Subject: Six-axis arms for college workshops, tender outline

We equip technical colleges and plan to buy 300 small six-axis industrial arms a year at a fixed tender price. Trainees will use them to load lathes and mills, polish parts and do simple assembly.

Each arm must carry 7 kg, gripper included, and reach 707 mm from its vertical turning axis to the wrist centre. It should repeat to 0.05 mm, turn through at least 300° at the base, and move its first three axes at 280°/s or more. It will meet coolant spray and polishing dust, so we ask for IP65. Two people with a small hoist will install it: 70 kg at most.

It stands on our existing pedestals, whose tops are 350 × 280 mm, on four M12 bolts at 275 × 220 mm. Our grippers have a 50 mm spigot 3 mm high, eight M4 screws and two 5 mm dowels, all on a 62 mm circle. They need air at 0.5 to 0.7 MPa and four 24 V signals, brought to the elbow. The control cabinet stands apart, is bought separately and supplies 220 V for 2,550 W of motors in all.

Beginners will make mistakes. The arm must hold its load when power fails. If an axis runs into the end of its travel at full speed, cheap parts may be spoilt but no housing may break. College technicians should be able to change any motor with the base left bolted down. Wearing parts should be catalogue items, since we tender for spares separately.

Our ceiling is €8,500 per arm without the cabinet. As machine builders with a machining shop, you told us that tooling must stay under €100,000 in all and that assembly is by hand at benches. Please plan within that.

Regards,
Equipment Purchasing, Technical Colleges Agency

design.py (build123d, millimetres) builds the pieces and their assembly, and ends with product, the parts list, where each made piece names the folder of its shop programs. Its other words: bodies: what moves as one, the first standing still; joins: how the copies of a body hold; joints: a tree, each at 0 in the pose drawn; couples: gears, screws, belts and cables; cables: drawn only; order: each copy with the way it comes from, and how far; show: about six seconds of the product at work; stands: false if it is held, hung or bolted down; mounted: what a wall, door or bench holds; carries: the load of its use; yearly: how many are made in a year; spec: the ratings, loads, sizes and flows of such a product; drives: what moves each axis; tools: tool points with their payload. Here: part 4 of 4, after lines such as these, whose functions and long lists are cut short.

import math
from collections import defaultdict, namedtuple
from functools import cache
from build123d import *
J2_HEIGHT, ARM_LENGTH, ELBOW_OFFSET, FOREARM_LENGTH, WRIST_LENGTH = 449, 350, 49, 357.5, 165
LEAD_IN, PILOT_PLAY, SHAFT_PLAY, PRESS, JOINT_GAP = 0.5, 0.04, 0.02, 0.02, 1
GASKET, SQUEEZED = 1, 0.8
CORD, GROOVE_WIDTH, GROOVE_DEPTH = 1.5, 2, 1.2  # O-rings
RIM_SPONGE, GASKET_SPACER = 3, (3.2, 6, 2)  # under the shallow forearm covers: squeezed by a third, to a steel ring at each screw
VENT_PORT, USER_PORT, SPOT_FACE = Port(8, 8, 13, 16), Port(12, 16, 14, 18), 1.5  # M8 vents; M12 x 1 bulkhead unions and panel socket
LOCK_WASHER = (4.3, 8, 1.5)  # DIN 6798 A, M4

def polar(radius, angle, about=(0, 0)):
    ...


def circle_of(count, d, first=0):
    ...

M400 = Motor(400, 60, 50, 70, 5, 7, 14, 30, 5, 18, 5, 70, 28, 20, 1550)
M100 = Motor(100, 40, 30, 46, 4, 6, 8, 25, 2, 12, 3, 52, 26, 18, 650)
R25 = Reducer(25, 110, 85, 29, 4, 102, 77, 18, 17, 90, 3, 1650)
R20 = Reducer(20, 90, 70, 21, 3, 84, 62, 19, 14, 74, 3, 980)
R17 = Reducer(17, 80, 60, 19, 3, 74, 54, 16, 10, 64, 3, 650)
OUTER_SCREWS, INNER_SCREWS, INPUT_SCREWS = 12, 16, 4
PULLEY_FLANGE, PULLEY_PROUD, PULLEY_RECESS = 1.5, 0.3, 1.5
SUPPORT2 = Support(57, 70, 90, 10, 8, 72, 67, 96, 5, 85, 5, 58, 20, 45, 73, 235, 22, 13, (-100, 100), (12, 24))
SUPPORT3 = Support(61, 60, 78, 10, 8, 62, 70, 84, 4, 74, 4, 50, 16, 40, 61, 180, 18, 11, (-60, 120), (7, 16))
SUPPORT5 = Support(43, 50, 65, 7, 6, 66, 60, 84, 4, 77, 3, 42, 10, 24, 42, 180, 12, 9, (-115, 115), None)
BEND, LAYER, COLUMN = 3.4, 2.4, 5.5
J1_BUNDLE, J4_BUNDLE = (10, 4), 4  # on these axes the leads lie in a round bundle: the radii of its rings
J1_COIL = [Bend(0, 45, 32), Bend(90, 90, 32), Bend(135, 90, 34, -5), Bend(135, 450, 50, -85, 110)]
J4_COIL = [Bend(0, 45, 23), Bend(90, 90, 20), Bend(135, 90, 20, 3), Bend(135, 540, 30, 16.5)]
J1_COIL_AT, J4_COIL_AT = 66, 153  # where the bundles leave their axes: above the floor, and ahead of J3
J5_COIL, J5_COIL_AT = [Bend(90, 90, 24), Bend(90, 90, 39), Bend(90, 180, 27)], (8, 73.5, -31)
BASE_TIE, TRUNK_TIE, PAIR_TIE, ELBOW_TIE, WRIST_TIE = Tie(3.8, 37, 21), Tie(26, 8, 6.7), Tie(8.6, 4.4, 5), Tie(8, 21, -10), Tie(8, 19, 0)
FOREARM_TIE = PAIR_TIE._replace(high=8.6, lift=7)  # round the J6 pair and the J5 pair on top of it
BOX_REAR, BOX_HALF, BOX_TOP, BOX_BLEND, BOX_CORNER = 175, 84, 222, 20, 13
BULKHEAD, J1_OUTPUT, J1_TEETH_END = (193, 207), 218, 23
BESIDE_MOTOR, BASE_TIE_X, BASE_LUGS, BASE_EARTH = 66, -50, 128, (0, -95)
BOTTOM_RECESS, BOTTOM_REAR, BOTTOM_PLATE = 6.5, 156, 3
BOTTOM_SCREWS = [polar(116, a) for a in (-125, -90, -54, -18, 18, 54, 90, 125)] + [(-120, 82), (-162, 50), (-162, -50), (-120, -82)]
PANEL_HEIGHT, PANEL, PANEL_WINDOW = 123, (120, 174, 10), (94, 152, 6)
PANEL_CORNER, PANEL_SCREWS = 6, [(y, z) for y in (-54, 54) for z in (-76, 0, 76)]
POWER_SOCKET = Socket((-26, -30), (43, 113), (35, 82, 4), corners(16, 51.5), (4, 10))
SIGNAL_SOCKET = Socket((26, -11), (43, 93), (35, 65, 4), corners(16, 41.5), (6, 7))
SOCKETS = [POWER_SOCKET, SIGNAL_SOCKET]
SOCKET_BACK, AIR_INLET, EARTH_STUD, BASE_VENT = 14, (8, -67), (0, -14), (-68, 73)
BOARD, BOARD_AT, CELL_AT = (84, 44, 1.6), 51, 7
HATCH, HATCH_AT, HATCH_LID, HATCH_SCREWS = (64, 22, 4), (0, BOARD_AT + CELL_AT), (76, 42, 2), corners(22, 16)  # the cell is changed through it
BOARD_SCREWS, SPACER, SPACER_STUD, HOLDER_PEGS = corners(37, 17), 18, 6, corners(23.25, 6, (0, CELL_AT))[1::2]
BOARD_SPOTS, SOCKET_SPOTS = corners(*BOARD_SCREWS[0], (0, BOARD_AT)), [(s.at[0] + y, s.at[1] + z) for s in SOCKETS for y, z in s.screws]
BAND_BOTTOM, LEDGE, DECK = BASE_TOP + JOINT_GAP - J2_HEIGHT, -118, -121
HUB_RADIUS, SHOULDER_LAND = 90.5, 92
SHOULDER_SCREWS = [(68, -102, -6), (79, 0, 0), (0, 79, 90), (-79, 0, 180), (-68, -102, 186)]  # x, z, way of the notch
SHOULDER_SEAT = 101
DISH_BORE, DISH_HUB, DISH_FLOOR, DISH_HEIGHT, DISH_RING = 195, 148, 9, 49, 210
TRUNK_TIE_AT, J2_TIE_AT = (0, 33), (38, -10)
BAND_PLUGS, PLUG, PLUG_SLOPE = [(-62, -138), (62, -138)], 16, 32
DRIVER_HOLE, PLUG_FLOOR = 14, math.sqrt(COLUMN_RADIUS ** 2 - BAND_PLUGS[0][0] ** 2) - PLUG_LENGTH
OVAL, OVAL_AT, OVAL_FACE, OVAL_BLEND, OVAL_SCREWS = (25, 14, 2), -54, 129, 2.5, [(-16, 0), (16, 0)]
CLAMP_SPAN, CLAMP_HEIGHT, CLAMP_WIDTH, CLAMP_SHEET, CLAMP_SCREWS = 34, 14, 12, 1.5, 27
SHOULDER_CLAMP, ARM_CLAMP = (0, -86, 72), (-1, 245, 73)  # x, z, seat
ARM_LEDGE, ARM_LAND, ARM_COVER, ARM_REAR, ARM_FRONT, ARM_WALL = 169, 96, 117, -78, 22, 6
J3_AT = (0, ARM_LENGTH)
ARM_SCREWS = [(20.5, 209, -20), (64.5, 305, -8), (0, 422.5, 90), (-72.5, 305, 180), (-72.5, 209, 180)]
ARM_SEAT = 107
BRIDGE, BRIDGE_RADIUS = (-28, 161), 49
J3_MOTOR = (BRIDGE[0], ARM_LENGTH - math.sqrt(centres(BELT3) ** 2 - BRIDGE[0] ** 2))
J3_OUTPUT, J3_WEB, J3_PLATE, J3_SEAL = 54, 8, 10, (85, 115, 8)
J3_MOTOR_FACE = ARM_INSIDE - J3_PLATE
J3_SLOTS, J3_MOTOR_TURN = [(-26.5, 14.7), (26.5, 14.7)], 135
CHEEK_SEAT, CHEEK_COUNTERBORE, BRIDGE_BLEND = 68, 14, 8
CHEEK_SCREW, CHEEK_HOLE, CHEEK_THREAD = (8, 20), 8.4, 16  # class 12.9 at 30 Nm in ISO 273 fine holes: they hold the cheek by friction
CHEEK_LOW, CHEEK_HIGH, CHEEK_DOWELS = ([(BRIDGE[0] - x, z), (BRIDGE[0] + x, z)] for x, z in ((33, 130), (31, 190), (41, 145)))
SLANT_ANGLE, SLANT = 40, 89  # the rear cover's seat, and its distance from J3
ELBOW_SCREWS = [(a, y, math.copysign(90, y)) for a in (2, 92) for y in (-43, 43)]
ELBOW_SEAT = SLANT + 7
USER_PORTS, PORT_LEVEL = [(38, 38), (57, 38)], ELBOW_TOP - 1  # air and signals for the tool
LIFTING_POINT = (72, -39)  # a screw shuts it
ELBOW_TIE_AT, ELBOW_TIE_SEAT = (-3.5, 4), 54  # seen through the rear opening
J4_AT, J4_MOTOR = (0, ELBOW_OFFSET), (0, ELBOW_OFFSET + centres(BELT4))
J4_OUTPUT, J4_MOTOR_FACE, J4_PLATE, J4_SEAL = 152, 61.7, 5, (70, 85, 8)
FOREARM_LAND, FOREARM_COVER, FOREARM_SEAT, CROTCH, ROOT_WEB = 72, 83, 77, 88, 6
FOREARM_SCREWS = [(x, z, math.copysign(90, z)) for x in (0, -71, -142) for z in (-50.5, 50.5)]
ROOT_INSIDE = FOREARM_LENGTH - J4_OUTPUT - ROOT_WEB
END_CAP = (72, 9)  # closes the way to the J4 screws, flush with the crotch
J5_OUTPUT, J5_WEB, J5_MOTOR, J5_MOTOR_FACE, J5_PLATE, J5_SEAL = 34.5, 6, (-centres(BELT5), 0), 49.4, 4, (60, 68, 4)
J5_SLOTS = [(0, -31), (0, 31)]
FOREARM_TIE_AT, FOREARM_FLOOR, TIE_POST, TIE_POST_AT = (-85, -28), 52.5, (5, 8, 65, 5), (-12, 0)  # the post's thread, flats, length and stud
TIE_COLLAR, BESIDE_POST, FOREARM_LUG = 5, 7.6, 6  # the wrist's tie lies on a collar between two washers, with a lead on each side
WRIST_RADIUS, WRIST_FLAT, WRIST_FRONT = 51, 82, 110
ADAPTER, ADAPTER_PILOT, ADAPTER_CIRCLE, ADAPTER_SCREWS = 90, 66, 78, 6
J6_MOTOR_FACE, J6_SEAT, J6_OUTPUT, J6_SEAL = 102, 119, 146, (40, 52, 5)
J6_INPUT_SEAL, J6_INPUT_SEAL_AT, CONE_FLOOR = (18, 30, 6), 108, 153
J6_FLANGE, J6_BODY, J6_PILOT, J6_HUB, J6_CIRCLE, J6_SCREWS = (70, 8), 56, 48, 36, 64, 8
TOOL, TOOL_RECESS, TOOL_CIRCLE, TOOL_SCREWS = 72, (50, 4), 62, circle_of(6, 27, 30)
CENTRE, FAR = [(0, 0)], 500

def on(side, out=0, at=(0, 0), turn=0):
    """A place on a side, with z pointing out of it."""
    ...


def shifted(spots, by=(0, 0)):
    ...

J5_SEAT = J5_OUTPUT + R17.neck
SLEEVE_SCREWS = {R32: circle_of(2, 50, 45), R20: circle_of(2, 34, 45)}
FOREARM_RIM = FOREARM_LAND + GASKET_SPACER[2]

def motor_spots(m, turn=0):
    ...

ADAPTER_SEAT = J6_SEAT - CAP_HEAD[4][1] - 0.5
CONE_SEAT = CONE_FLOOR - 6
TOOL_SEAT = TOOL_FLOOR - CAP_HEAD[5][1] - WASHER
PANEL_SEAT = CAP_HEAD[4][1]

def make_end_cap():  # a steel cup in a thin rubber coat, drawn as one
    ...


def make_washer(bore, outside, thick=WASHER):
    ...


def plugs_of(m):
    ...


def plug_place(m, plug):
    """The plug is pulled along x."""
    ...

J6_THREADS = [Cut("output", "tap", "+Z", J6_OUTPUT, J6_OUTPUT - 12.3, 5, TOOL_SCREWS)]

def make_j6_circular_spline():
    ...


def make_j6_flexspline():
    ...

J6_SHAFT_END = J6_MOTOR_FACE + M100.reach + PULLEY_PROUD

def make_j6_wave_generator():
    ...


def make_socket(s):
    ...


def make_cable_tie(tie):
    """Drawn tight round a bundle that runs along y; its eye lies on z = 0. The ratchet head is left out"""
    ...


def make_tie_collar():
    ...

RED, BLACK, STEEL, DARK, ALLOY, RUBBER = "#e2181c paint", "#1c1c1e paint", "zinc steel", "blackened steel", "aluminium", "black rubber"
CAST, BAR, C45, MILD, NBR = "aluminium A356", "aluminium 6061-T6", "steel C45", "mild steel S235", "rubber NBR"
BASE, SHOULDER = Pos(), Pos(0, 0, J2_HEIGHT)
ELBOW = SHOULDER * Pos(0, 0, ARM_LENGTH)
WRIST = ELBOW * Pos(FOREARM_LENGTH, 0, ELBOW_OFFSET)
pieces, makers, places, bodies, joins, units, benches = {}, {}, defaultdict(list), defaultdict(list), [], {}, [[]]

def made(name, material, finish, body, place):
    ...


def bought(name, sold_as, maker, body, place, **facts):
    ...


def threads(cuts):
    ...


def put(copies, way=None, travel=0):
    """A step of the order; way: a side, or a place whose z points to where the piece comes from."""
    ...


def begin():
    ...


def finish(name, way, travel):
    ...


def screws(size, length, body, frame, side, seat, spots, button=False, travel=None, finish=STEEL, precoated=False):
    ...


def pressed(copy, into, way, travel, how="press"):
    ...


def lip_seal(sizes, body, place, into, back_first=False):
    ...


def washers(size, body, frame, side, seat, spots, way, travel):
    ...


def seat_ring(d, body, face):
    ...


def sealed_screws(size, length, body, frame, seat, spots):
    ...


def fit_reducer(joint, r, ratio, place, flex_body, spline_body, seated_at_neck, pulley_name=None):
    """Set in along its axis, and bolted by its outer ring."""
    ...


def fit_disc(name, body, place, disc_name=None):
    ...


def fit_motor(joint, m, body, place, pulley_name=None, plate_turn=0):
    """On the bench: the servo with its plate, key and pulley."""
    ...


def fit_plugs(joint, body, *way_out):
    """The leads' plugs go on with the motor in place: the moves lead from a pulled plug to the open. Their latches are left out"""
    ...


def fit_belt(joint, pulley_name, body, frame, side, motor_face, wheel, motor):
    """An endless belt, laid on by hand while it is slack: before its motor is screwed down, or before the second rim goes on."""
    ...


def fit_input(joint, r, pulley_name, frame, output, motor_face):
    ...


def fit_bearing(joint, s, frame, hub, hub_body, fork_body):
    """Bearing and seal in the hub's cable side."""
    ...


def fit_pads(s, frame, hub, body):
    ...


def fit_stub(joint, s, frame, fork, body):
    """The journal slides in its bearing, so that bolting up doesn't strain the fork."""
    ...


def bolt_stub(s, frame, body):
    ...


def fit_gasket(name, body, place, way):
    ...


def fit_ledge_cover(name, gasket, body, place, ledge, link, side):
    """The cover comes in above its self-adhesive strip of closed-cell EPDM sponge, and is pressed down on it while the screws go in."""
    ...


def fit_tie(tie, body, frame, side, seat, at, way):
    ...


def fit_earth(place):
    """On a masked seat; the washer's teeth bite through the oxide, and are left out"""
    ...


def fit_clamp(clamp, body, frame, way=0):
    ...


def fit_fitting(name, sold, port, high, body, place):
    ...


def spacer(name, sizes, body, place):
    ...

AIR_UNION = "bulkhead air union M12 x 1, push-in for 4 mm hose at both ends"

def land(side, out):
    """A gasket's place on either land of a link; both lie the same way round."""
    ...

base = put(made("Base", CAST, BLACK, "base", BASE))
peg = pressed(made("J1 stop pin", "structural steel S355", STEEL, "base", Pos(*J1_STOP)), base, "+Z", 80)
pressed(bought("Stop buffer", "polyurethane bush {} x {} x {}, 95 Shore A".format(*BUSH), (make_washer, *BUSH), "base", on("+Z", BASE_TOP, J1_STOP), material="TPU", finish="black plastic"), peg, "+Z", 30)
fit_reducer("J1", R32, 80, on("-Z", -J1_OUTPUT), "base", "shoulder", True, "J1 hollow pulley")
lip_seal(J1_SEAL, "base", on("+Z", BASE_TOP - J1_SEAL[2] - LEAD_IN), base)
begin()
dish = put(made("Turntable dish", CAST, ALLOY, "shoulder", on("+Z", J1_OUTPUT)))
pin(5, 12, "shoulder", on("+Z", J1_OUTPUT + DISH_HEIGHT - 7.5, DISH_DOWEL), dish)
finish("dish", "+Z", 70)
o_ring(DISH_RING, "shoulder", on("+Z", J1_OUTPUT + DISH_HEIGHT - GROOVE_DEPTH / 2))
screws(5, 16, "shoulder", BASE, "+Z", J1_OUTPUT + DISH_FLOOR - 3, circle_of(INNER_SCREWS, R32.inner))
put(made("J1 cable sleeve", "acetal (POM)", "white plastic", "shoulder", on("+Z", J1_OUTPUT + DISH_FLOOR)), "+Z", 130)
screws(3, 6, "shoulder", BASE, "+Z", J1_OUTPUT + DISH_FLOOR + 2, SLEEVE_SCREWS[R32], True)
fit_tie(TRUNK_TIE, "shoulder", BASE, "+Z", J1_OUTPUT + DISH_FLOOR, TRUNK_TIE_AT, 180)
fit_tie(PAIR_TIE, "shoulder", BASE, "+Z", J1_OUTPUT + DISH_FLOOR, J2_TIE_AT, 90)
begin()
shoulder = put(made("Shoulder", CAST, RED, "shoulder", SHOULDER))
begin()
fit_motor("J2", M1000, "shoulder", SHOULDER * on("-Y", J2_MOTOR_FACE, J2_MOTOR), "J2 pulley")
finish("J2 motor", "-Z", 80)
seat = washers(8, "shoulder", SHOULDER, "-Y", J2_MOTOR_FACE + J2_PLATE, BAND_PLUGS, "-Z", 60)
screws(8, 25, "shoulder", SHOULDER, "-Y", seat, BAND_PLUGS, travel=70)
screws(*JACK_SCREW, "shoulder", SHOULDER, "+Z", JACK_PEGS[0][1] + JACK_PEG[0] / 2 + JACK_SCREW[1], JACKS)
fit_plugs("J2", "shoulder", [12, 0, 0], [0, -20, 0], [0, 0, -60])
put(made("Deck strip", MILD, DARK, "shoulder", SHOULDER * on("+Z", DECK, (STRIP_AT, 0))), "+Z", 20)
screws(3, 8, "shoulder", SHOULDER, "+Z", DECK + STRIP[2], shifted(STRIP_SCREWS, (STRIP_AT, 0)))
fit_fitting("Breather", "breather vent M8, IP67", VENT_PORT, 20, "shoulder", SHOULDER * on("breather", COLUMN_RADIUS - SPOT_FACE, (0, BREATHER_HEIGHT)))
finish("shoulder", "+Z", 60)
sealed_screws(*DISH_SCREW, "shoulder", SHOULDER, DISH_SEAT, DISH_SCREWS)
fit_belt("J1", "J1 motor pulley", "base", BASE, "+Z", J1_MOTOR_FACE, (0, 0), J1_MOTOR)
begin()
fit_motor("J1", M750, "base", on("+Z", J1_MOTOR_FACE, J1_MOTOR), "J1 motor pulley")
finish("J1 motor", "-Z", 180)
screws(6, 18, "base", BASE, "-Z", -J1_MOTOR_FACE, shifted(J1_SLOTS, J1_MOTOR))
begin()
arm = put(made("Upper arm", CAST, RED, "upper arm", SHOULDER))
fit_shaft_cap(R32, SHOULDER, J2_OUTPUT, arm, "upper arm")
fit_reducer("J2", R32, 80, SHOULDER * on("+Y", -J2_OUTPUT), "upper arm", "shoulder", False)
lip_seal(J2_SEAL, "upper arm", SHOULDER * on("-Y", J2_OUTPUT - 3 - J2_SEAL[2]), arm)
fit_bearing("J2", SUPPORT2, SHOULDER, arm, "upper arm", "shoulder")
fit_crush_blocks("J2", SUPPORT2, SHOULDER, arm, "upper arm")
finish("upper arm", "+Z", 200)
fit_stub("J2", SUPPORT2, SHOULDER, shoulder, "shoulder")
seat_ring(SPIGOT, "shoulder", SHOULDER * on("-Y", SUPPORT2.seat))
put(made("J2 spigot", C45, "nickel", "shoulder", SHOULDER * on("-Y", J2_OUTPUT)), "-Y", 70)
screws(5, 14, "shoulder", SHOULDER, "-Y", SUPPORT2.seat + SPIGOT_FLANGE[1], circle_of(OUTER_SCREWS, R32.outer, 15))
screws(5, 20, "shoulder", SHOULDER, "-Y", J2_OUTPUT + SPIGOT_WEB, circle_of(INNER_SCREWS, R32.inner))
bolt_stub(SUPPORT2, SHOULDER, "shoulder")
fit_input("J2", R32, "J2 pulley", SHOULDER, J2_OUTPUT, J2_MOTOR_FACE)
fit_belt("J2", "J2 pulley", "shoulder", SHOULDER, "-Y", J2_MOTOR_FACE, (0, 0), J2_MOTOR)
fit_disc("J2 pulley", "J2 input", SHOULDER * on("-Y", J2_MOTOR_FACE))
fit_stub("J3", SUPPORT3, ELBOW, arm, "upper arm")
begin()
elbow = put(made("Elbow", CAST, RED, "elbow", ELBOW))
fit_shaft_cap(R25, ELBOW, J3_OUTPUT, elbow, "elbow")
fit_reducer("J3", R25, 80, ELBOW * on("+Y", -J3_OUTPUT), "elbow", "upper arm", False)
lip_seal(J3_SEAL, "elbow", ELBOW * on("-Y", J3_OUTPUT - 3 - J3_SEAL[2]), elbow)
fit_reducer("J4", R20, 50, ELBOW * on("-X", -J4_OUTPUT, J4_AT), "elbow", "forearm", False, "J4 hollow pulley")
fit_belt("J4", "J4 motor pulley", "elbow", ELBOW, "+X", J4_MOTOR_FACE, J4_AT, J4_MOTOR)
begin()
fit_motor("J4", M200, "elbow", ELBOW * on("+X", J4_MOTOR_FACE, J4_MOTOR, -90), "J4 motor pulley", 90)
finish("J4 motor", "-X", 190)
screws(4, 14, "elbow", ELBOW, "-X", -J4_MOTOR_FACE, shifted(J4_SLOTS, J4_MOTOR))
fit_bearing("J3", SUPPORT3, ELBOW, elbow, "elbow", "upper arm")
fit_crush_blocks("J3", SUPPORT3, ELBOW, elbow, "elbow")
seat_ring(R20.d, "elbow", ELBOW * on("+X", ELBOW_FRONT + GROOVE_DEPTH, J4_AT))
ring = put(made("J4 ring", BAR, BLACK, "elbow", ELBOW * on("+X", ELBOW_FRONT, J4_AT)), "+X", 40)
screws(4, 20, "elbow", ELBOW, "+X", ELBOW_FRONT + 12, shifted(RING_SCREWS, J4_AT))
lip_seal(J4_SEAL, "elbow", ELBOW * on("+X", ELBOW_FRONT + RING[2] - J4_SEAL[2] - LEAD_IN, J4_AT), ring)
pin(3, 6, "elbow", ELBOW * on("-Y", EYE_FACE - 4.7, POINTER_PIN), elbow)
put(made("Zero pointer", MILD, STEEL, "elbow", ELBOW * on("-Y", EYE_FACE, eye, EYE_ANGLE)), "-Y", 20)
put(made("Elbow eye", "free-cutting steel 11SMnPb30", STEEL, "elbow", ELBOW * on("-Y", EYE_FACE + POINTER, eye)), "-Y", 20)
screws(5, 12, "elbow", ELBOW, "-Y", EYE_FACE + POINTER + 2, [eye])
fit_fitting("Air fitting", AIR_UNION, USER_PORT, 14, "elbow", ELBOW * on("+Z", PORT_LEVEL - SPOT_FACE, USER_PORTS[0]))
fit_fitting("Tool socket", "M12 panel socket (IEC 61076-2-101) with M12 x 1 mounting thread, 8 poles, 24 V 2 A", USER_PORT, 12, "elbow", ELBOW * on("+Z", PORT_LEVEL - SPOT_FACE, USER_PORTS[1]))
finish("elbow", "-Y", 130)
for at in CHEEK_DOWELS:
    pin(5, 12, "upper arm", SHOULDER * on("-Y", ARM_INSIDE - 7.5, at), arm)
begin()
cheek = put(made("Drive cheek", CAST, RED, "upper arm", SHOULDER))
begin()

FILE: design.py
fit_motor("J3", M400, "upper arm", SHOULDER * on("-Y", J3_MOTOR_FACE, J3_MOTOR, J3_MOTOR_TURN), "J3 pulley", -J3_MOTOR_TURN)
finish("J3 motor", "+Y", 50)
seat = washers(5, "upper arm", SHOULDER, "-Y", CHEEK_SEAT, shifted(J3_SLOTS, J3_MOTOR), "-Y", 45)
screws(5, 16, "upper arm", SHOULDER, "-Y", seat, shifted(J3_SLOTS, J3_MOTOR))
finish("drive cheek", "-Y", 190)
screws(*CHEEK_SCREW, "upper arm", SHOULDER, "-Y", CHEEK_SEAT, CHEEK_LOW + CHEEK_HIGH, travel=45, precoated=True)
screws(4, 16, "upper arm", ELBOW, "-Y", J3_OUTPUT + J3_WEB, circle_of(INNER_SCREWS, R25.inner))
bolt_stub(SUPPORT3, ELBOW, "upper arm")
fit_input("J3", R25, "J3 input pulley", ELBOW, J3_OUTPUT, J3_MOTOR_FACE)
fit_belt("J3", "J3 pulley", "upper arm", SHOULDER, "-Y", J3_MOTOR_FACE, J3_AT, J3_MOTOR)
fit_disc("J3 input pulley", "J3 input", ELBOW * on("-Y", J3_MOTOR_FACE))

# the forearm is bolted on through its crotch
forearm = put(made("Forearm", CAST, RED, "forearm", WRIST), "+X", 30)
screws(3, 12, "forearm", WRIST, "+X", -ROOT_INSIDE, circle_of(INNER_SCREWS, R20.inner))
put(made("J4 cable sleeve", "acetal (POM)", "white plastic", "forearm", WRIST * on("+X", -ROOT_INSIDE)), "+X", 340)
screws(3, 6, "forearm", WRIST, "+X", 2 - ROOT_INSIDE, SLEEVE_SCREWS[R20], True)
pressed(bought("End cap", "sealing end cap {} x {}, NBR on steel".format(*END_CAP), (make_end_cap,), "forearm", WRIST * on("+X", -CROTCH), material=NBR, finish=RED), forearm, "+X", 160)

# J5: the wrist is bolted to the reducer through its bearing seat
begin()
wrist = put(made("Wrist", CAST, RED, "wrist", WRIST))
fit_pads(SUPPORT5, WRIST, wrist, "wrist")
finish("wrist", "+X", 120)
lip_seal(J5_SEAL, "forearm", WRIST * on("-Y", J5_SEAT - J5_SEAL[2] - LEAD_IN), forearm)
fit_reducer("J5", R17, 100, WRIST * on("-Y", J5_OUTPUT), "forearm", "wrist", True, "J5 hollow pulley")
screws(3, 12, "wrist", WRIST, "+Y", J5_WEB - J5_OUTPUT, circle_of(INNER_SCREWS, R17.inner))
fit_bearing("J5", SUPPORT5, WRIST, wrist, "wrist", "forearm")
fit_stub("J5", SUPPORT5, WRIST, forearm, "forearm")
bolt_stub(SUPPORT5, WRIST, "forearm")
begin()
fit_motor("J5", M100, "forearm", WRIST * on("-Y", J5_MOTOR_FACE, J5_MOTOR, 180), "J5 motor pulley")  # its sockets face the open root of the forearm
finish("J5 motor", "-Y", 130)
fit_belt("J5", "J5 motor pulley", "forearm", WRIST, "-Y", J5_MOTOR_FACE, (0, 0), J5_MOTOR)
screws(4, 12, "forearm", WRIST, "-Y", J5_MOTOR_FACE + J5_PLATE, shifted(J5_SLOTS, J5_MOTOR))

# J6: motor, adapter, reducer, cone and flange in line
NOSE = WRIST * on("+X")
begin()
fit_motor("J6", M100, "wrist", NOSE * Pos(0, 0, J6_MOTOR_FACE))
adapter = put(made("J6 motor adapter", BAR, ALLOY, "wrist", NOSE), "+X", 40)
screws(4, 12, "wrist", NOSE, "-Z", M100.flange - J6_MOTOR_FACE, motor_spots(M100))
finish("J6 motor", "+X", 110)
screws(4, 12, "wrist", NOSE, "+Z", ADAPTER_SEAT, circle_of(ADAPTER_SCREWS, ADAPTER_CIRCLE))
lip_seal(J6_INPUT_SEAL, "wrist", NOSE * Pos(0, 0, J6_INPUT_SEAL_AT), adapter, back_first=True)  # keeps the reducer's grease out of the motor
seat_ring(J6_PILOT, "wrist", NOSE * Pos(0, 0, J6_SEAT))
for part, maker, owner, grams, taps in (("circular spline", make_j6_circular_spline, "wrist", 300, []), ("flexspline", make_j6_flexspline, "flange", 160, J6_THREADS), ("wave generator", make_j6_wave_generator, "J6 rotor", 60, [])):
    units["J6", part] = bought(f"Size 14 {part}", "cup strain wave reducer, size 14, 50:1, with crossed-roller bearing", (maker,), owner, NOSE, material="alloy steel 42CrMo4", finish="steel", grams=grams, threads=threads(taps))
put([units["J6", part] for part in ("circular spline", "flexspline", "wave generator")], "+X", 40)
screws(3, 12, "J6 rotor", NOSE, "+Z", J6_SHAFT_END + PULLEY_FLANGE, CENTRE, True, 35)
seat_ring(ADAPTER, "wrist", NOSE * Pos(0, 0, WRIST_FRONT + GROOVE_DEPTH))
cone = put(made("Wrist cone", BAR, BLACK, "wrist", NOSE), "+X", 50)
sealed_screws(3, 35, "wrist", NOSE, CONE_SEAT, circle_of(J6_SCREWS, J6_CIRCLE, 22.5))
lip_seal(J6_SEAL, "wrist", NOSE * Pos(0, 0, CONE_FLOOR - J6_SEAL[2] - LEAD_IN), cone)
flange = put(made("Tool flange", C45, DARK, "flange", NOSE), "+X", 20)
sealed_screws(5, 20, "flange", NOSE, TOOL_SEAT, TOOL_SCREWS)

# the harness is plugged in, and clamped or tied on both sides of every joint, and the covers go on
fit_plugs("J1", "base", [0, 0, -40])
fit_plugs("J3", "upper arm", [0, 40, 0])
fit_plugs("J4", "elbow", [-22, 0, 0], [-50, 0, 50])
fit_plugs("J5", "forearm", [0, 50, 0])
fit_plugs("J6", "wrist", [-15, 0, 0], [0, 60, 0])
fit_clamp(SHOULDER_CLAMP, "shoulder", SHOULDER)
fit_clamp(ARM_CLAMP, "upper arm", SHOULDER)
for k in (-1, 1):
    fit_tie(BASE_TIE, "base", BASE, "-Z", -BASE_LUGS, (BASE_TIE_X, k * BESIDE_MOTOR), k * 90)
fit_tie(ELBOW_TIE, "elbow", ELBOW, "slant", ELBOW_TIE_SEAT, ELBOW_TIE_AT, 90)

fit_tie(FOREARM_TIE, "forearm", WRIST, "+Y", FOREARM_FLOOR + 0.5, FOREARM_TIE_AT, 90)
put(spacer("Tie post", TIE_POST, "wrist", WRIST * on("+Y", J5_WEB - J5_OUTPUT, TIE_POST_AT, 90)), "+Y", 110)
seat = washers(TIE_POST[0], "wrist", WRIST, "+Y", J5_WEB - J5_OUTPUT + TIE_POST[2], [TIE_POST_AT], "+Y", 45)
collar = put(bought("Tie collar", f"hexagon spacer {TIE_POST[1]} x {TIE_COLLAR}, plain bore for M{TIE_POST[0]}", (make_tie_collar,), "wrist", WRIST * on("+Y", seat, TIE_POST_AT, 90), material="brass C360", finish="brass"), "+Y", 45)
place = WRIST * Pos(TIE_POST_AT[0], seat + TIE_COLLAR / 2, 0)
pressed(bought("Wrist cable tie", "cable tie 4.8 wide", (make_cable_tie, WRIST_TIE), "wrist", place, material="PA6", finish="white plastic"), collar, "+Y", 45, "tie")
seat = washers(TIE_POST[0], "wrist", WRIST, "+Y", seat + TIE_COLLAR, [TIE_POST_AT], "+Y", 45)
screws(TIE_POST[0], 12, "wrist", WRIST, "+Y", seat, [TIE_POST_AT], True, 45)
fit_earth(on("-Z", -BASE_LUGS, BASE_EARTH, 120))
for side, turn, arm_cover in (("-Y", 180, "Arm belt cover"), ("+Y", 0, "Arm cable cover")):
    fit_gasket("Shoulder gasket", "shoulder", SHOULDER * land(side, SHOULDER_LAND), side)
    fit_ledge_cover("Shoulder cover", "Shoulder ledge gasket", "shoulder", SHOULDER * Rot(0, 0, turn), SHOULDER * on("+Z", LEDGE, turn=turn), shoulder, side)
    screws(4, 16, "shoulder", SHOULDER, side, SHOULDER_SEAT, shifted(SHOULDER_SCREWS))
    fit_gasket("Oval gasket", "shoulder", SHOULDER * on(side, OVAL_FACE, (0, OVAL_AT)), side)
    put(made("Oval cap", MILD, BLACK, "shoulder", SHOULDER * on(side, OVAL_FACE + SQUEEZED, (0, OVAL_AT))), side, 20)
    screws(3, 10, "shoulder", SHOULDER, side, OVAL_FACE + SQUEEZED + OVAL[2], shifted(OVAL_SCREWS, (0, OVAL_AT)), True, finish=DARK)
    fit_gasket("Arm gasket", "upper arm", SHOULDER * land(side, ARM_LAND), side)
    fit_ledge_cover(arm_cover, "Arm ledge gasket", "upper arm", SHOULDER, SHOULDER * on("+Z", ARM_LEDGE, (BRIDGE[0], 0), turn) * Pos(0, ARM_LAND + SQUEEZED), cheek if turn else arm, side)
    screws(4, 20, "upper arm", SHOULDER, side, ARM_SEAT, shifted(ARM_SCREWS))
    put(made("Forearm gasket", "foam", RUBBER, "forearm", WRIST * on(side, (FOREARM_LAND + FOREARM_RIM - RIM_SPONGE) / 2)), side, 40)
    put([bought("Gasket spacer", "spacer ring {} x {} x {}".format(*GASKET_SPACER), (make_washer, *GASKET_SPACER), "forearm", WRIST * on(side, FOREARM_LAND, at), material=MILD, finish=STEEL)
         for at in shifted(FOREARM_SCREWS)], side, 10)
    put(made("Forearm cover", CAST, BLACK, "forearm", WRIST * Rot(turn, 0, 0)), side, 40)
    screws(3, 12, "forearm", WRIST, side, FOREARM_SEAT, shifted(FOREARM_SCREWS))
fit_gasket("Elbow gasket", "elbow", ELBOW * on("slant", SLANT), "slant")
put(made("Elbow cover", CAST, BLACK, "elbow", ELBOW * on("slant", SLANT)), "slant", 70)
screws(4, 16, "elbow", ELBOW, "slant", ELBOW_SEAT, shifted(ELBOW_SCREWS))
for x, z in BAND_PLUGS:
    pressed(made("Hole plug", NBR, RUBBER, "shoulder", SHOULDER * on("-Y", PLUG_FLOOR, (x, z), 180 * (x > 0))), shoulder, "-Y", 20)
screws(8, 12, "elbow", ELBOW, "+Z", PORT_LEVEL - SPOT_FACE, [LIFTING_POINT], True)

# the connector plate, with its sockets and the encoders' battery board, and the bottom plate close the base
BACK = on("+X", -BOX_REAR - SQUEEZED - PANEL[2], (0, PANEL_HEIGHT))
fit_gasket("Connector gasket", "base", BACK * Pos(0, 0, PANEL[2]), "-X")
begin()
put(made("Connector plate", BAR, BLACK, "base", BACK))
fit_fitting("Air fitting", AIR_UNION, USER_PORT, 14, "base", BACK * on("-Z", 0, AIR_INLET))
for name, gasket, sold, s, grams in (("Power socket", "Socket gasket", "16 B, 40 poles and earth, 500 V 16 A", POWER_SOCKET, 220),
                                     ("Signal socket", "Signal socket gasket", "10 B, 42 poles and earth, 250 V 10 A", SIGNAL_SOCKET, 170)):
    fit_gasket(gasket, "base", BACK * on("-Z", 0, s.at), "-X")
    put(bought(name, f"heavy-duty panel socket, size {sold}, IP65, with rear cable clamp", (make_socket, s), "base", BACK * on("-Z", SQUEEZED, s.at), finish="grey paint", grams=grams), "-X", 20)
screws(4, 10, "base", BACK, "-Z", SQUEEZED + 4, SOCKET_SPOTS)
fit_earth(BACK * on("+Z", PANEL[2], EARTH_STUD))
put([spacer("Spacer", (3, 5.5, SPACER, SPACER_STUD), "base", BACK * on("+Z", PANEL[2], at)) for at in BOARD_SPOTS], "+X", 10)
put(made("Battery board", "FR4", "green plastic", "base", BACK * on("-Z", -PANEL[2] - SPACER - BOARD[2], (0, BOARD_AT), 180)), "+X", 25)
screws(3, 6, "base", BACK, "+Z", PANEL[2] + SPACER + BOARD[2], BOARD_SPOTS)
fit_gasket("Battery lid gasket", "base", BACK * on("-Z", 0, HATCH_AT), "-X")
put(made("Battery lid", MILD, BLACK, "base", BACK * on("-Z", SQUEEZED, HATCH_AT)), "-X", 20)
screws(3, 8, "base", BACK, "-Z", SQUEEZED + HATCH_LID[2], shifted(HATCH_SCREWS, HATCH_AT))
finish("connector plate", "-X", 40)
screws(4, 14, "base", BACK, "-Z", -PANEL_SEAT, PANEL_SCREWS)
fit_fitting("Base vent", "vent plug M8, IP67", VENT_PORT, 16, "base", on("-X", BOX_REAR, BASE_VENT))
fit_gasket("Bottom gasket", "base", on("-Z", -BOTTOM_RECESS), "-Z")
put(made("Bottom plate", MILD, BLACK, "base", on("-Z", SQUEEZED - BOTTOM_RECESS)), "-Z", 20)
screws(4, 10, "base", BASE, "-Z", SQUEEZED + BOTTOM_PLATE - BOTTOM_RECESS, BOTTOM_SCREWS, True)


# ================================================================ harness
# Each lead is a bundle of loose, fine-stranded ETFE cores in a greased sleeve; it is drawn as a round cable
# Leads and polyurethane air hose are of torsion-rated robot grade, +/-360 degrees a metre; the coils are formed on mandrels and tied in with the axes at zero.
# J3 swings further up than down, so its loop is tied in untwisted with the forearm 30 degrees up, in the middle of its range.
# J1's leads are held only by the ties beside its motor and on the dish, J4's only by the ties in the elbow and in the forearm's cheek.
# Between those they slide in the sleeve and lie free in the coil, which is drawn with the link that it lies in
# Layer -1 holds the power leads and the air hose, layer 1 the encoder and tool leads. Between the clamps on its two sides each joint has a free loop.
J3_HEIGHT, J4_HEIGHT = J2_HEIGHT + ARM_LENGTH, J2_HEIGHT + ARM_LENGTH + ELBOW_OFFSET
COLUMNS = {"J3": -2, "J6": -1, "J5": 0, "user": 1, "J4": 2}
BASE_ROWS = {"J1": -3, "J4": -2, "J2": -1, "user": 0, "J5": 1, "J6": 2, "J3": 3}
# Each lead's seat in its round bundle, as radius and angle: at J1 nine lie round three
J1_RINGS = [[("J6", 1), ("J5", 1), ("user", 1), ("J4", 1), ("J4", -1), ("J2", -1), ("J6", -1), ("J3", -1), ("J3", 1)], [("user", -1), ("J2", 1), ("J5", -1)]]
J1_SEATS = {lead: (radius, first + 360 * k / len(leads)) for leads, radius, first in zip(J1_RINGS, J1_BUNDLE, (-10, 50)) for k, lead in enumerate(leads)}
J4_SEATS = {lead: (J4_BUNDLE, 90 * k) for k, lead in enumerate([("J5", -1), ("J5", 1), ("J6", 1), ("J6", -1)])}
ON_DISH, IN_SHOULDER, IN_ARM = J1_OUTPUT + DISH_FLOOR, SHOULDER_CLAMP[2] + CLAMP_HEIGHT / 2, ARM_CLAMP[2] + CLAMP_HEIGHT / 2
J2_RISE = {-1: (-6, -8.5), 1: (2, -12.5)}  # J2's leads come out of J1 in front of the trunk
J2_LOOP = [(83, 304), (52, 13)]  # x and z of the slack in the J2 motor's leads, and x and y where they pass the post: the arm lifts 80 with them plugged in
BASE_LOOP, ELBOW_LOOP, WRIST_LOOP = (-26, {-1: 18, 1: 56}), (-48, -46), (26, 18)
BASE_FAN = {-1: [(-40, -BESIDE_MOTOR)], 1: [(-32, BESIDE_MOTOR), (-32, -52)]}  # from the ties to the J1 coil; the signals cross behind the axis
J5_LOOP = (-66, 10, 23)  # x and z where J5's leads turn back beyond the forearm's tie, and their height over the plugs
# The trunk's middle as (body, x, y, z): up through J1, under the J2 motor, up the far cheek, through J2, up the arm, through J3 and down into the elbow's loop.
TRUNK = [("base", 0, 0, J1_COIL_AT), ("shoulder", 0, 0, ON_DISH + TRUNK_TIE.lift), ("shoulder", 0, 98, ON_DISH + TRUNK_TIE.lift), ("shoulder", 0, 98, 318),
         ("shoulder", 0, IN_SHOULDER, 348), ("shoulder", 0, IN_SHOULDER, 378), ("shoulder", 0, 106, 412), ("shoulder", 0, 106, J2_HEIGHT),
         ("upper arm", 0, 16, J2_HEIGHT), ("upper arm", 0, 16, 524), ("upper arm", ARM_CLAMP[0], IN_ARM, 594), ("upper arm", ARM_CLAMP[0], IN_ARM, 712),
         ("upper arm", 0, 102, 760), ("upper arm", 0, 102, J3_HEIGHT), ("elbow", 0, ELBOW_TIE_AT[1], J3_HEIGHT), ("elbow", 0, ELBOW_TIE_AT[1], J3_HEIGHT + ELBOW_LOOP[1])]
TO_CHEEK, TO_ELBOW = 10, len(TRUNK) - 2


def trunk(line, layer, count):
    way = []
    for before, (body, x, y, z), after in zip(TRUNK, TRUNK[1:count + 1], TRUNK[2:]):
        a, b = Vector(0, z - before[3], before[2] - y).normalized(), Vector(0, after[3] - z, y - after[2]).normalized()
        way.append((body, Vector(x + COLUMNS[line] * COLUMN, y, z) + (a + b) * (layer * LAYER / (1 + a.dot(b)))))
    return way


def cable(d, finish, way):
    """Through the corners of a way, each rounded to the cable's bend radius."""
    points = [Vector(spot[1]) for spot in way]
    through = [(way[0][0], points[0], (points[1] - points[0]).normalized())]
    for (body, _, *heading), a, b, c in zip(way[1:], points, points[1:], points[2:]):
        if heading:
            through.append((body, b, *heading))
            continue
        into, out = (b - a).normalized(), (c - b).normalized()
        half = math.radians(into.get_angle(out)) / 2
        leg = BEND * d * math.tan(half)
        through += [(body, b - into * leg, into), (body, b + (out - into).normalized() * BEND * d * (1 / math.cos(half) - 1), (into + out).normalized()), (body, b + out * leg, out)]
    through.append((way[-1][0], points[-1], (points[-1] - points[-2]).normalized()))
    return {"d": d, "finish": finish, "through": [[body, [round(v, 2) for v in p], [round(v, 3) for v in t]] for body, p, t in through]}


def within(body, frame, *spots):
    return [(body, (frame * Pos(*at)).position) for at in spots]


def coil(body, place, bends, seat):
    """One lead of a coiled bundle that starts along the place's z, as points with their headings."""
    lead = Pos(*polar(*seat))
    way = [(body, (place * lead).position, place.z_axis.direction)]
    for toward, angle, radius, advance, lay in bends:
        start, count = place * Rot(0, 0, toward), math.ceil(angle / 30)
        for k in range(1, count + 1):
            before, place = (start * Pos(radius, advance * f) * Rot(0, angle * f, 0) * Pos(-radius, 0) * Rot(0, 0, lay * f - toward) for f in ((k - 0.001) / count, k / count))
            at = (place * lead).position
            way.append((body, at, (at - (before * lead).position).normalized()))
    return way


def through_base(line, layer):
    """Power leaves the near socket, signals the far one; each passes beside the J1 motor and through its tie, winds down the coil and rises in its middle."""
    y, z = layer * BESIDE_MOTOR, BASE_LUGS - BASE_TIE.lift + BASE_ROWS[line] * COLUMN
    way = within("base", BACK, (SOCKETS[layer > 0].at[0], z - PANEL_HEIGHT, SOCKET_BACK))
    if (line, layer) == ("user", -1):
        way = within("base", BACK, (*AIR_INLET, USER_PORT.stem), (*AIR_INLET, USER_PORT.stem + 15), (0, z - PANEL_HEIGHT, USER_PORT.stem + 18), (-48, z - PANEL_HEIGHT, USER_PORT.stem + 17))
    way += within("base", BASE, (-138, y, z))
    if line == "J1":  # these pass under the coil
        return way + within("base", BASE, *((BASE_LOOP[0], y, level) for level in (z, BASE_LOOP[1][layer])))
    wound = coil("base", on("-Z", -J1_COIL_AT, turn=-90), J1_COIL, J1_SEATS[line, layer])
    return way + within("base", BASE, *((*at, z) for at in BASE_FAN[layer])) + [(body, at, -heading) for body, at, heading in wound[::-1]]


def through_elbow(line, layer, **end):
    """Round the loop under J3 and up through the tie, as far as the x or z given."""
    out, y = (COLUMNS[line] - 0.5) * COLUMN, ELBOW_TIE_AT[1] - layer * LAYER
    tied, slope = on("slant", ELBOW_TIE_SEAT + ELBOW_TIE.lift + out).position, math.tan(math.radians(SLANT_ANGLE))
    rear, low, last = ELBOW_LOOP[0] - out, ELBOW_LOOP[1] - out, end["x"] if "x" in end else tied.X + (end["z"] - tied.Z) / slope
    loop = [(COLUMNS[line] * COLUMN, y, low), (rear, y, low), *((x, y, tied.Z + (x - tied.X) * slope) for x in (rear, last))]
    return through_base(line, layer) + trunk(line, layer, TO_ELBOW) + within("elbow", ELBOW, *loop)


def through_forearm(line, layer, end):
    """Along J4, round the coil in the forearm's root, out into the cable cheek and through the tie, as far as the x given."""
    tier = 1 if line == "J5" else -1
    wound = coil("forearm", ELBOW * on("+X", J4_COIL_AT, J4_AT), J4_COIL, J4_SEATS[line, layer])
    y, z = FOREARM_FLOOR + 0.5 + FOREARM_TIE.lift + tier * COLUMN / 2, FOREARM_TIE_AT[1] + layer * LAYER
    return through_elbow(line, layer, z=ELBOW_OFFSET + tier * COLUMN / 2) + wound + within("forearm", WRIST, (wound[-1][1].X - FOREARM_LENGTH, y, z), (end, y, z))


def to_plug(joint, body, layer, lead):
    """The plugs of J3, J5 and J6 have their outlet at one end, the others on top."""
    m, place = units[joint, "motor"]
    plug = plugs_of(m)[layer > 0]
    high, _, long = plug.size
    return within(body, place * plug_place(m, plug), *((high / 2, 0, -long / 2 - d) if joint in ("J3", "J5", "J6") else (high + d, 0, 0) for d in (lead, 0)))


def motor_cables(layer):
    big, small, finish = (6, 5, "orange plastic") if layer < 0 else (4, 4, "green plastic")
    j1 = through_base("J1", layer) + to_plug("J1", "base", layer, 20 - 6 * layer)
    z = ON_DISH + PAIR_TIE.lift + 0.3
    (x, top), (back, past), y = *J2_LOOP, J2_TIE_AT[1] - 3 * layer
    loop = [(x - 3 * layer, y, z), (x - 3 * layer, y, top - 5 * layer), (back - layer, past - 3 * layer, top - 5 * layer)]
    j2 = through_base("J2", layer) + within("shoulder", BASE, (*J2_RISE[layer], z), *loop) + to_plug("J2", "shoulder", layer, 22)
    x, y, z = ARM_CLAMP[0] + COLUMNS["J3"] * COLUMN, IN_ARM + layer * LAYER, ARM_CLAMP[1] + 30
    j3 = through_base("J3", layer) + trunk("J3", layer, TO_CHEEK) + within("upper arm", SHOULDER, (x, y, z), (x - 36 + 4 * layer, y + 3 + 3 * layer, z)) + to_plug("J3", "upper arm", layer, 12)
    end = to_plug("J4", "elbow", layer, 7)
    j4 = through_elbow("J4", layer, x=end[0][1].X) + end
    (x, z, over), beside = J5_LOOP, layer * LAYER
    j5, end = through_forearm("J5", layer, x - beside), to_plug("J5", "forearm", layer, over + 4 * layer)
    j5 += within("forearm", WRIST, (x - beside, end[0][1].Y, z - beside)) + end
    wound = coil("forearm", WRIST * on("+X", J5_COIL_AT[0], J5_COIL_AT[1:]), J5_COIL, (beside, 0))
    (x, z), (front, top), out, low = FOREARM_TIE_AT, WRIST_LOOP, wound[-1][1].Y, wound[-1][1].Z - J4_HEIGHT
    j6 = through_forearm("J6", layer, x + 17) + within("forearm", WRIST, (x + 42, out, z + beside)) + wound
    j6 += within("forearm", WRIST, (front, out, low), (front, out, top), (TIE_POST_AT[0], out, -layer * BESIDE_POST))
    _, end = to_plug("J6", "wrist", layer, 0)
    j6 += [*within("wrist", WRIST, (TIE_POST_AT[0], end[1].Y, -layer * BESIDE_POST)), end]
    return [cable(big if k < 2 else small, finish, way) for k, way in enumerate((j1, j2, j3, j4, j5, j6))]


def user_line(layer, port, finish):
    z = ELBOW_OFFSET + 10
    return cable(4, finish, through_elbow("user", layer, z=z) + within("elbow", ELBOW, (port[0] - 14, port[1], z), (*port, PORT_LEVEL - SPOT_FACE - USER_PORT.stem)))


EARTH_TAG = (0, EARTH_STUD[1] + 10)
# Supply rails, all from the cabinet, which holds the six drives, with their overload trips, and the two-channel stop circuit that cuts them and drops the brakes:
#   220 V three-phase from each drive, through the power socket (16 A a pole) and an orange cable: J1 4.8 A, J2 5.7 A (13 A at peak torque, 0.75 mm2),
#     J4 1.5 A (5 A), all on 20 A plugs; J3 2.8 A (9 A) on a 10 A plug; J5, J6 1.1 A (3.5 A; all 0.5 mm2) on 5 A plugs; each cable carries its motor's earth
#   24 V, 2.2 A from the cabinet's six brake outputs, on a pair in the same orange cables: 18 phases, 12 brake cores and 6 earths take 36 of the 40 poles
#   5 V, 0.9 A and the serial lines of each drive's encoder input, through the signal socket and a green shielded cable: 30 of the 42 poles with the shields
#   3.6 V, under 1 mA from the battery board's lithium cell, by the red lead to two poles of the signal socket and on through the green cables
#   24 V, 2 A and four tool signals from the I/O board, through six poles of the signal socket and the grey cable to the tool socket
#   earth from the power socket to the lug on the connector plate and, by a second wire, to the base's own lug; to each other link through its motor, whose plate or adapter is bare or zinc-plated on a masked seat
#   air at 0.5 to 0.7 MPa through the blue hose to the elbow
cables = [
    *motor_cables(-1), *motor_cables(1), user_line(-1, USER_PORTS[0], "blue plastic"), user_line(1, USER_PORTS[1], "grey plastic"),
    cable(2.5, "yellow plastic", within("base", BACK, (-22, 8, SOCKET_BACK), (-22, 8, 24), (*EARTH_TAG, 24), (*EARTH_TAG, PANEL[2] + LOCK_WASHER[2] + 1))),
    cable(2.5, "yellow plastic", within("base", BACK, (-30, 8, SOCKET_BACK))
          + within("base", BASE, (-140, -71, BASE_LUGS + 3), (-76, -71, BASE_LUGS - 6), (-28, -79, BASE_LUGS - 11), (*polar(12, 150, BASE_EARTH), BASE_LUGS - 3))),
    cable(2, "red plastic", within("base", BACK, (-22, BOARD_AT - 14, PANEL[2] + SPACER), (-22, BOARD_AT - 14, SOCKET_BACK), (-4, 27, SOCKET_BACK), (8, 20, 24), (22, 14, 24), (22, 14, SOCKET_BACK))),
]

# ================================================================ axes
# name, link before, link after, place, axis, range, degrees a second, rated and peak N m, ratio (input turns for one of the joint)
# Torques are the motor's times the ratio at 75% efficiency, or the reducer's limit where that is lower; the drives cap the current there.
# The limits are the average and the repeated peak torque of high-torque units at 80:1: 217 and 395 N m in size 32, 113 and 178 in size 25.
# J3's belt steps down 25:20, so its motor reaches 6000 rpm.
AXES = [
    ("J1", "base", "shoulder", BASE, (0, 0, 1), (-170, 170), 320, 145, 395, 81),
    ("J2", "shoulder", "upper arm", SHOULDER, (0, -1, 0), SUPPORT2.swing, 360, 190, 395, -80),
    ("J3", "upper arm", "elbow", ELBOW, (0, -1, 0), SUPPORT3.swing, 360, 95, 178, -80),
    ("J4", "elbow", "forearm", ELBOW * on("+X", J4_OUTPUT, J4_AT), (1, 0, 0), (-180, 180), 405, 24, 73, 51),
    ("J5", "forearm", "wrist", WRIST, (0, -1, 0), SUPPORT5.swing, 180, 24, 70, 101),
    ("J6", "wrist", "flange", NOSE * Pos(0, 0, J6_OUTPUT), (1, 0, 0), (-360, 360), 450, 7, 23, -50),
]
joints, couples, drives = [], [], []
for name, before, after, place, axis, swing, speed, rated, peak, ratio in AXES:
    hinge = {"type": "hinge", "on": before, "axis": axis}
    joints.append({"name": name, **hinge, "moves": after, "at": list(place.position), "range": swing})
    joints.append({"name": f"{name} rotor", **hinge, "moves": f"{name} rotor", "at": list(units[name, "motor"][1].position)})
    gears = {"drive": name, "ratio": ratio, "between": [units[name, "wave generator"], units[name, "flexspline" if ratio < 0 else "circular spline"]], "unit": True}
    if (name, "belt") in units:
        joints.append({"name": f"{name} input", **hinge, "moves": f"{name} input", "at": list(place.position)})
        couples.append({"follows": f"{name} input", **gears})
        couples.append({"follows": f"{name} rotor", "drive": f"{name} input", "between": [units[name, "driver"], units[name, "driven"]], "belt": units[name, "belt"]})
    else:
        couples.append({"follows": f"{name} rotor", **gears})
    drives.append({"joint": name, "by": [units[name, "stator"], units[name, "rotor"]], "rated": rated, "peak": peak, "speed": speed, "brake": True})

def placed(name):
    maker, *sizes = makers[name]
    piece = maker(*sizes)
    return [place * piece for place in places[name]]


if __name__ == "__main__":
    assembly = Compound(children=[
        *placed("Base"),  # Base
        *placed("J1 hollow pulley"),  # J1 hollow pulley
        *placed("J1 hollow pulley disc"),  # J1 hollow pulley disc
        *placed("Turntable dish"),  # Turntable dish
        *placed("J1 cable sleeve"),  # J1 cable sleeve
        *placed("Shoulder"),  # Shoulder
        *placed("J2 motor plate"),  # J2 motor plate
        *placed("J2 pulley"),  # J2 pulley
        *placed("J2 motor pulley disc"),  # J2 motor pulley disc
        *placed("Deck strip"),  # Deck strip
        *placed("J1 motor plate"),  # J1 motor plate
        *placed("J1 motor pulley"),  # J1 motor pulley
        *placed("J1 motor pulley disc"),  # J1 motor pulley disc
        *placed("Upper arm"),  # Upper arm
        *placed("J2 stub shaft"),  # J2 stub shaft
        *placed("J2 spigot"),  # J2 spigot
        *placed("J2 input flange"),  # J2 input flange
        *placed("J2 pulley disc"),  # J2 pulley disc
        *placed("J3 stub shaft"),  # J3 stub shaft
        *placed("Elbow"),  # Elbow
        *placed("J4 hollow pulley"),  # J4 hollow pulley
        *placed("J4 hollow pulley disc"),  # J4 hollow pulley disc
        *placed("J4 motor plate"),  # J4 motor plate
        *placed("J4 motor pulley"),  # J4 motor pulley
        *placed("J4 motor pulley disc"),  # J4 motor pulley disc
        *placed("J4 ring"),  # J4 ring
        *placed("Zero pointer"),  # Zero pointer
        *placed("Elbow eye"),  # Elbow eye
        *placed("Drive cheek"),  # Drive cheek
        *placed("J3 motor plate"),  # J3 motor plate
        *placed("J3 pulley"),  # J3 pulley
        *placed("J3 pulley disc"),  # J3 pulley disc
        *placed("J3 input flange"),  # J3 input flange
        *placed("J3 input pulley"),  # J3 input pulley
        *placed("J3 input pulley disc"),  # J3 input pulley disc
        *placed("Forearm"),  # Forearm
        *placed("J4 cable sleeve"),  # J4 cable sleeve
        *placed("Wrist"),  # Wrist
        *placed("J5 hollow pulley"),  # J5 hollow pulley
        *placed("J5 hollow pulley disc"),  # J5 hollow pulley disc
        *placed("J5 stub shaft"),  # J5 stub shaft
        *placed("J5 motor plate"),  # J5 motor plate
        *placed("J5 motor pulley"),  # J5 motor pulley
        *placed("J5 motor pulley disc"),  # J5 motor pulley disc
        *placed("J6 motor adapter"),  # J6 motor adapter
        *placed("Wrist cone"),  # Wrist cone
        *placed("Tool flange"),  # Tool flange
        *placed("Cable clamp"),  # Cable clamp
        *placed("Shoulder gasket"),  # Shoulder gasket
        *placed("Shoulder ledge gasket"),  # Shoulder ledge gasket
        *placed("Shoulder cover"),  # Shoulder cover
        *placed("Oval gasket"),  # Oval gasket
        *placed("Oval cap"),  # Oval cap
        *placed("Arm gasket"),  # Arm gasket
        *placed("Arm ledge gasket"),  # Arm ledge gasket
        *placed("Arm belt cover"),  # Arm belt cover
        *placed("Forearm gasket"),  # Forearm gasket
        *placed("Forearm cover"),  # Forearm cover
        *placed("Arm cable cover"),  # Arm cable cover
        *placed("Elbow gasket"),  # Elbow gasket
        *placed("Elbow cover"),  # Elbow cover
        *placed("Hole plug"),  # Hole plug
        *placed("Connector gasket"),  # Connector gasket
        *placed("Connector plate"),  # Connector plate
        *placed("Socket gasket"),  # Socket gasket
        *placed("Signal socket gasket"),  # Signal socket gasket
        *placed("Battery board"),  # Battery board
        *placed("Battery lid gasket"),  # Battery lid gasket
        *placed("Battery lid"),  # Battery lid
        *placed("Bottom gasket"),  # Bottom gasket
        *placed("Bottom plate"),  # Bottom plate
        *placed("J1 stop pin"),  # J1 stop pin
        *placed("J2 crush block"),  # J2 crush block
        *placed("J3 crush block"),  # J3 crush block
        *placed("Stop buffer"),  # Stop buffer
        *placed("Size 32 flexspline"),  # Size 32 flexspline
        *placed("Size 32 circular spline"),  # Size 32 circular spline
        *placed("Size 32 wave generator"),  # Size 32 wave generator
        *placed("Size 32 output bearing"),  # Size 32 output bearing
        *placed("O-ring 90"),  # O-ring 90
        *placed("O-ring 122"),  # O-ring 122
        *placed("Lip seal 215x226x7"),  # Lip seal 215x226x7
        *placed("Cable tie 26x8"),  # Cable tie 26x8
        *placed("Cable tie 9x4"),  # Cable tie 9x4
        *placed("Servo 1000 W stator"),  # Servo 1000 W stator
        *placed("Servo 1000 W rotor"),  # Servo 1000 W rotor
        *placed("Servo 1000 W brake"),  # Servo 1000 W brake
        *placed("Servo 1000 W encoder"),  # Servo 1000 W encoder
        *placed("Key 6x6x22"),  # Key 6x6x22
        *placed("Power plug"),  # Power plug
        *placed("Encoder plug"),  # Encoder plug
        *placed("Rear power plug"),  # Rear power plug
        *placed("Rear encoder plug"),  # Rear encoder plug
        *placed("O-ring 210"),  # O-ring 210
        *placed("Dowel 8x28"),  # Dowel 8x28
        *placed("Seal washer M10"),  # Seal washer M10
        *placed("Washer M8"),  # Washer M8
        *placed("Breather"),  # Breather
        *placed("J1 belt"),  # J1 belt
        *placed("Servo 750 W stator"),  # Servo 750 W stator
        *placed("Servo 750 W rotor"),  # Servo 750 W rotor
        *placed("Servo 750 W brake"),  # Servo 750 W brake
        *placed("Servo 750 W encoder"),  # Servo 750 W encoder
        *placed("Shaft cap 116"),  # Shaft cap 116
        *placed("Lip seal 110x145x10"),  # Lip seal 110x145x10
        *placed("Bearing 6814 outer ring"),  # Bearing 6814 outer ring
        *placed("Bearing 6814 inner ring"),  # Bearing 6814 inner ring
        *placed("Lip seal 70x90x8"),  # Lip seal 70x90x8
        *placed("Dowel 20x45"),  # Dowel 20x45
        *placed("O-ring 73"),  # O-ring 73
        *placed("O-ring 119"),  # O-ring 119
        *placed("J2 belt"),  # J2 belt
        *placed("Dowel 16x40"),  # Dowel 16x40
        *placed("O-ring 63"),  # O-ring 63
        *placed("Shaft cap 90"),  # Shaft cap 90
        *placed("Size 25 flexspline"),  # Size 25 flexspline
        *placed("Size 25 circular spline"),  # Size 25 circular spline
        *placed("Size 25 wave generator"),  # Size 25 wave generator
        *placed("Size 25 output bearing"),  # Size 25 output bearing
        *placed("O-ring 68"),  # O-ring 68
        *placed("O-ring 92"),  # O-ring 92
        *placed("Lip seal 85x115x8"),  # Lip seal 85x115x8
        *placed("Size 20 flexspline"),  # Size 20 flexspline
        *placed("Size 20 circular spline"),  # Size 20 circular spline
        *placed("Size 20 wave generator"),  # Size 20 wave generator
        *placed("Size 20 output bearing"),  # Size 20 output bearing
        *placed("O-ring 54"),  # O-ring 54
        *placed("O-ring 76"),  # O-ring 76
        *placed("J4 belt"),  # J4 belt
        *placed("Servo 200 W stator"),  # Servo 200 W stator
        *placed("Servo 200 W rotor"),  # Servo 200 W rotor
        *placed("Servo 200 W brake"),  # Servo 200 W brake
        *placed("Servo 200 W encoder"),  # Servo 200 W encoder
        *placed("Key 5x5x18"),  # Key 5x5x18
        *placed("Bearing 6812 outer ring"),  # Bearing 6812 outer ring
        *placed("Bearing 6812 inner ring"),  # Bearing 6812 inner ring
        *placed("Lip seal 60x78x8"),  # Lip seal 60x78x8
        *placed("O-ring 91"),  # O-ring 91
        *placed("Lip seal 70x85x8"),  # Lip seal 70x85x8
        *placed("Dowel 3x6"),  # Dowel 3x6
        *placed("Air fitting"),  # Air fitting
        *placed("Tool socket"),  # Tool socket
        *placed("Dowel 5x12"),  # Dowel 5x12
        *placed("Servo 400 W stator"),  # Servo 400 W stator
        *placed("Servo 400 W rotor"),  # Servo 400 W rotor
        *placed("Servo 400 W brake"),  # Servo 400 W brake
        *placed("Servo 400 W encoder"),  # Servo 400 W encoder
        *placed("Washer M5"),  # Washer M5
        *placed("J3 belt"),  # J3 belt
        *placed("End cap"),  # End cap
        *placed("Stop pad 12"),  # Stop pad 12
        *placed("Lip seal 60x68x4"),  # Lip seal 60x68x4
        *placed("Size 17 flexspline"),  # Size 17 flexspline
        *placed("Size 17 circular spline"),  # Size 17 circular spline
        *placed("Size 17 wave generator"),  # Size 17 wave generator
        *placed("Size 17 output bearing"),  # Size 17 output bearing
        *placed("O-ring 46"),  # O-ring 46
        *placed("Bearing 6810 outer ring"),  # Bearing 6810 outer ring
        *placed("Bearing 6810 inner ring"),  # Bearing 6810 inner ring
        *placed("Lip seal 50x65x6"),  # Lip seal 50x65x6
        *placed("Dowel 10x24"),  # Dowel 10x24
        *placed("O-ring 67"),  # O-ring 67
        *placed("Tie post"),  # Tie post
        *placed("Tie collar"),  # Tie collar
        *placed("Gasket spacer"),  # Gasket spacer
        *placed("Servo 100 W stator"),  # Servo 100 W stator
        *placed("Servo 100 W rotor"),  # Servo 100 W rotor
        *placed("Servo 100 W brake"),  # Servo 100 W brake
        *placed("Servo 100 W encoder"),  # Servo 100 W encoder
        *placed("Key 2x2x12"),  # Key 2x2x12
        *placed("Wrist power plug"),  # Wrist power plug
        *placed("J5 belt"),  # J5 belt
        *placed("Lip seal 18x30x6"),  # Lip seal 18x30x6
        *placed("O-ring 49"),  # O-ring 49
        *placed("Size 14 circular spline"),  # Size 14 circular spline
        *placed("Size 14 flexspline"),  # Size 14 flexspline
        *placed("Size 14 wave generator"),  # Size 14 wave generator
        *placed("Seal washer M3"),  # Seal washer M3
        *placed("Lip seal 40x52x5"),  # Lip seal 40x52x5
        *placed("Seal washer M5"),  # Seal washer M5
        *placed("Cable grommet"),  # Cable grommet
        *placed("Cable tie 4x37"),  # Cable tie 4x37
        *placed("Cable tie 8x21"),  # Cable tie 8x21
        *placed("Cable tie 9x9"),  # Cable tie 9x9
        *placed("Wrist cable tie"),  # Wrist cable tie
        *placed("Serrated washer"),  # Serrated washer
        *placed("Earth lug"),  # Earth lug
        *placed("Power socket"),  # Power socket
        *placed("Signal socket"),  # Signal socket
        *placed("Spacer"),  # Spacer
        *placed("Base vent"),  # Base vent
        *placed("Screw M3x20"),  # Screw M3x20
        *placed("Screw M3x25"),  # Screw M3x25
        *placed("Screw M5x35"),  # Screw M5x35
        *placed("Screw M5x16"),  # Screw M5x16
        *placed("Button screw M3x6"),  # Button screw M3x6
        *placed("Button screw M4x8"),  # Button screw M4x8
        *placed("Screw M6x18"),  # Screw M6x18
        *placed("Button screw M6x12"),  # Button screw M6x12
        *placed("Screw M8x20 with thread lock"),  # Screw M8x20 with thread lock
        *placed("Screw M8x25"),  # Screw M8x25
        *placed("Screw M3x8"),  # Screw M3x8
        *placed("Screw M5x25"),  # Screw M5x25
        *placed("Screw M10x70"),  # Screw M10x70
        *placed("Screw M5x14"),  # Screw M5x14
        *placed("Screw M6x14"),  # Screw M6x14
        *placed("Screw M5x12"),  # Screw M5x12
        *placed("Screw M5x20"),  # Screw M5x20
        *placed("Screw M4x25"),  # Screw M4x25
        *placed("Screw M3x35"),  # Screw M3x35
        *placed("Screw M3x40"),  # Screw M3x40
        *placed("Button screw M5x12"),  # Button screw M5x12
        *placed("Screw M4x14"),  # Screw M4x14
        *placed("Screw M4x20"),  # Screw M4x20
        *placed("Screw M4x16"),  # Screw M4x16
        *placed("Screw M4x12"),  # Screw M4x12
        *placed("Screw M3x12"),  # Screw M3x12
        *placed("Button screw M3x16"),  # Button screw M3x16
        *placed("Screw M3x16"),  # Screw M3x16
        *placed("Screw M4x10"),  # Screw M4x10
        *placed("Button screw M3x12"),  # Button screw M3x12
        *placed("Screw M3x6"),  # Screw M3x6
        *placed("Button screw M3x10 black"),  # Button screw M3x10 black
        *placed("Button screw M8x12"),  # Button screw M8x12
        *placed("Button screw M4x10"),  # Button screw M4x10
    ])

product = {
    "name": "Six-axis industrial arm, 7 kg, 700 mm",
    "yearly": 300,
    "pieces": pieces,
    "bodies": dict(bodies),
    "joins": joins,
    "joints": joints,
    "couples": couples,
    "drives": drives,
    "tools": [{"on": flange, "at": [FOREARM_LENGTH + WRIST_LENGTH, 0, J4_HEIGHT], "payload_kg": 7}],
    "cables": cables,
    "order": benches[0],
    "stands": False,
    "mounted": [base],
    "carries": [{"on": [flange], "newtons": 69}],
    "spec": {"grams": 60000, "volts": 220, "watts": 2550, "ip": 65},
    "show": [
        {"move": {"J1": -70, "J2": -38, "J3": 10, "J5": -62, "J6": -90}, "seconds": 1.2},
        {"move": {"J2": -58, "J3": 8, "J5": -40}, "seconds": 0.6},
        {"move": {"J2": 10, "J3": 5, "J5": -80}, "seconds": 0.8},
        {"move": {"J1": 105, "J2": -25, "J3": 40, "J4": 90, "J5": 50, "J6": 180}, "seconds": 1.6},
        {"move": {"J2": -45, "J3": 55, "J4": -60, "J6": 300}, "seconds": 1},
        {"move": {"J1": 0, "J2": 0, "J3": 0, "J4": 0, "J5": 0, "J6": 0}, "seconds": 1.3},
    ],
}
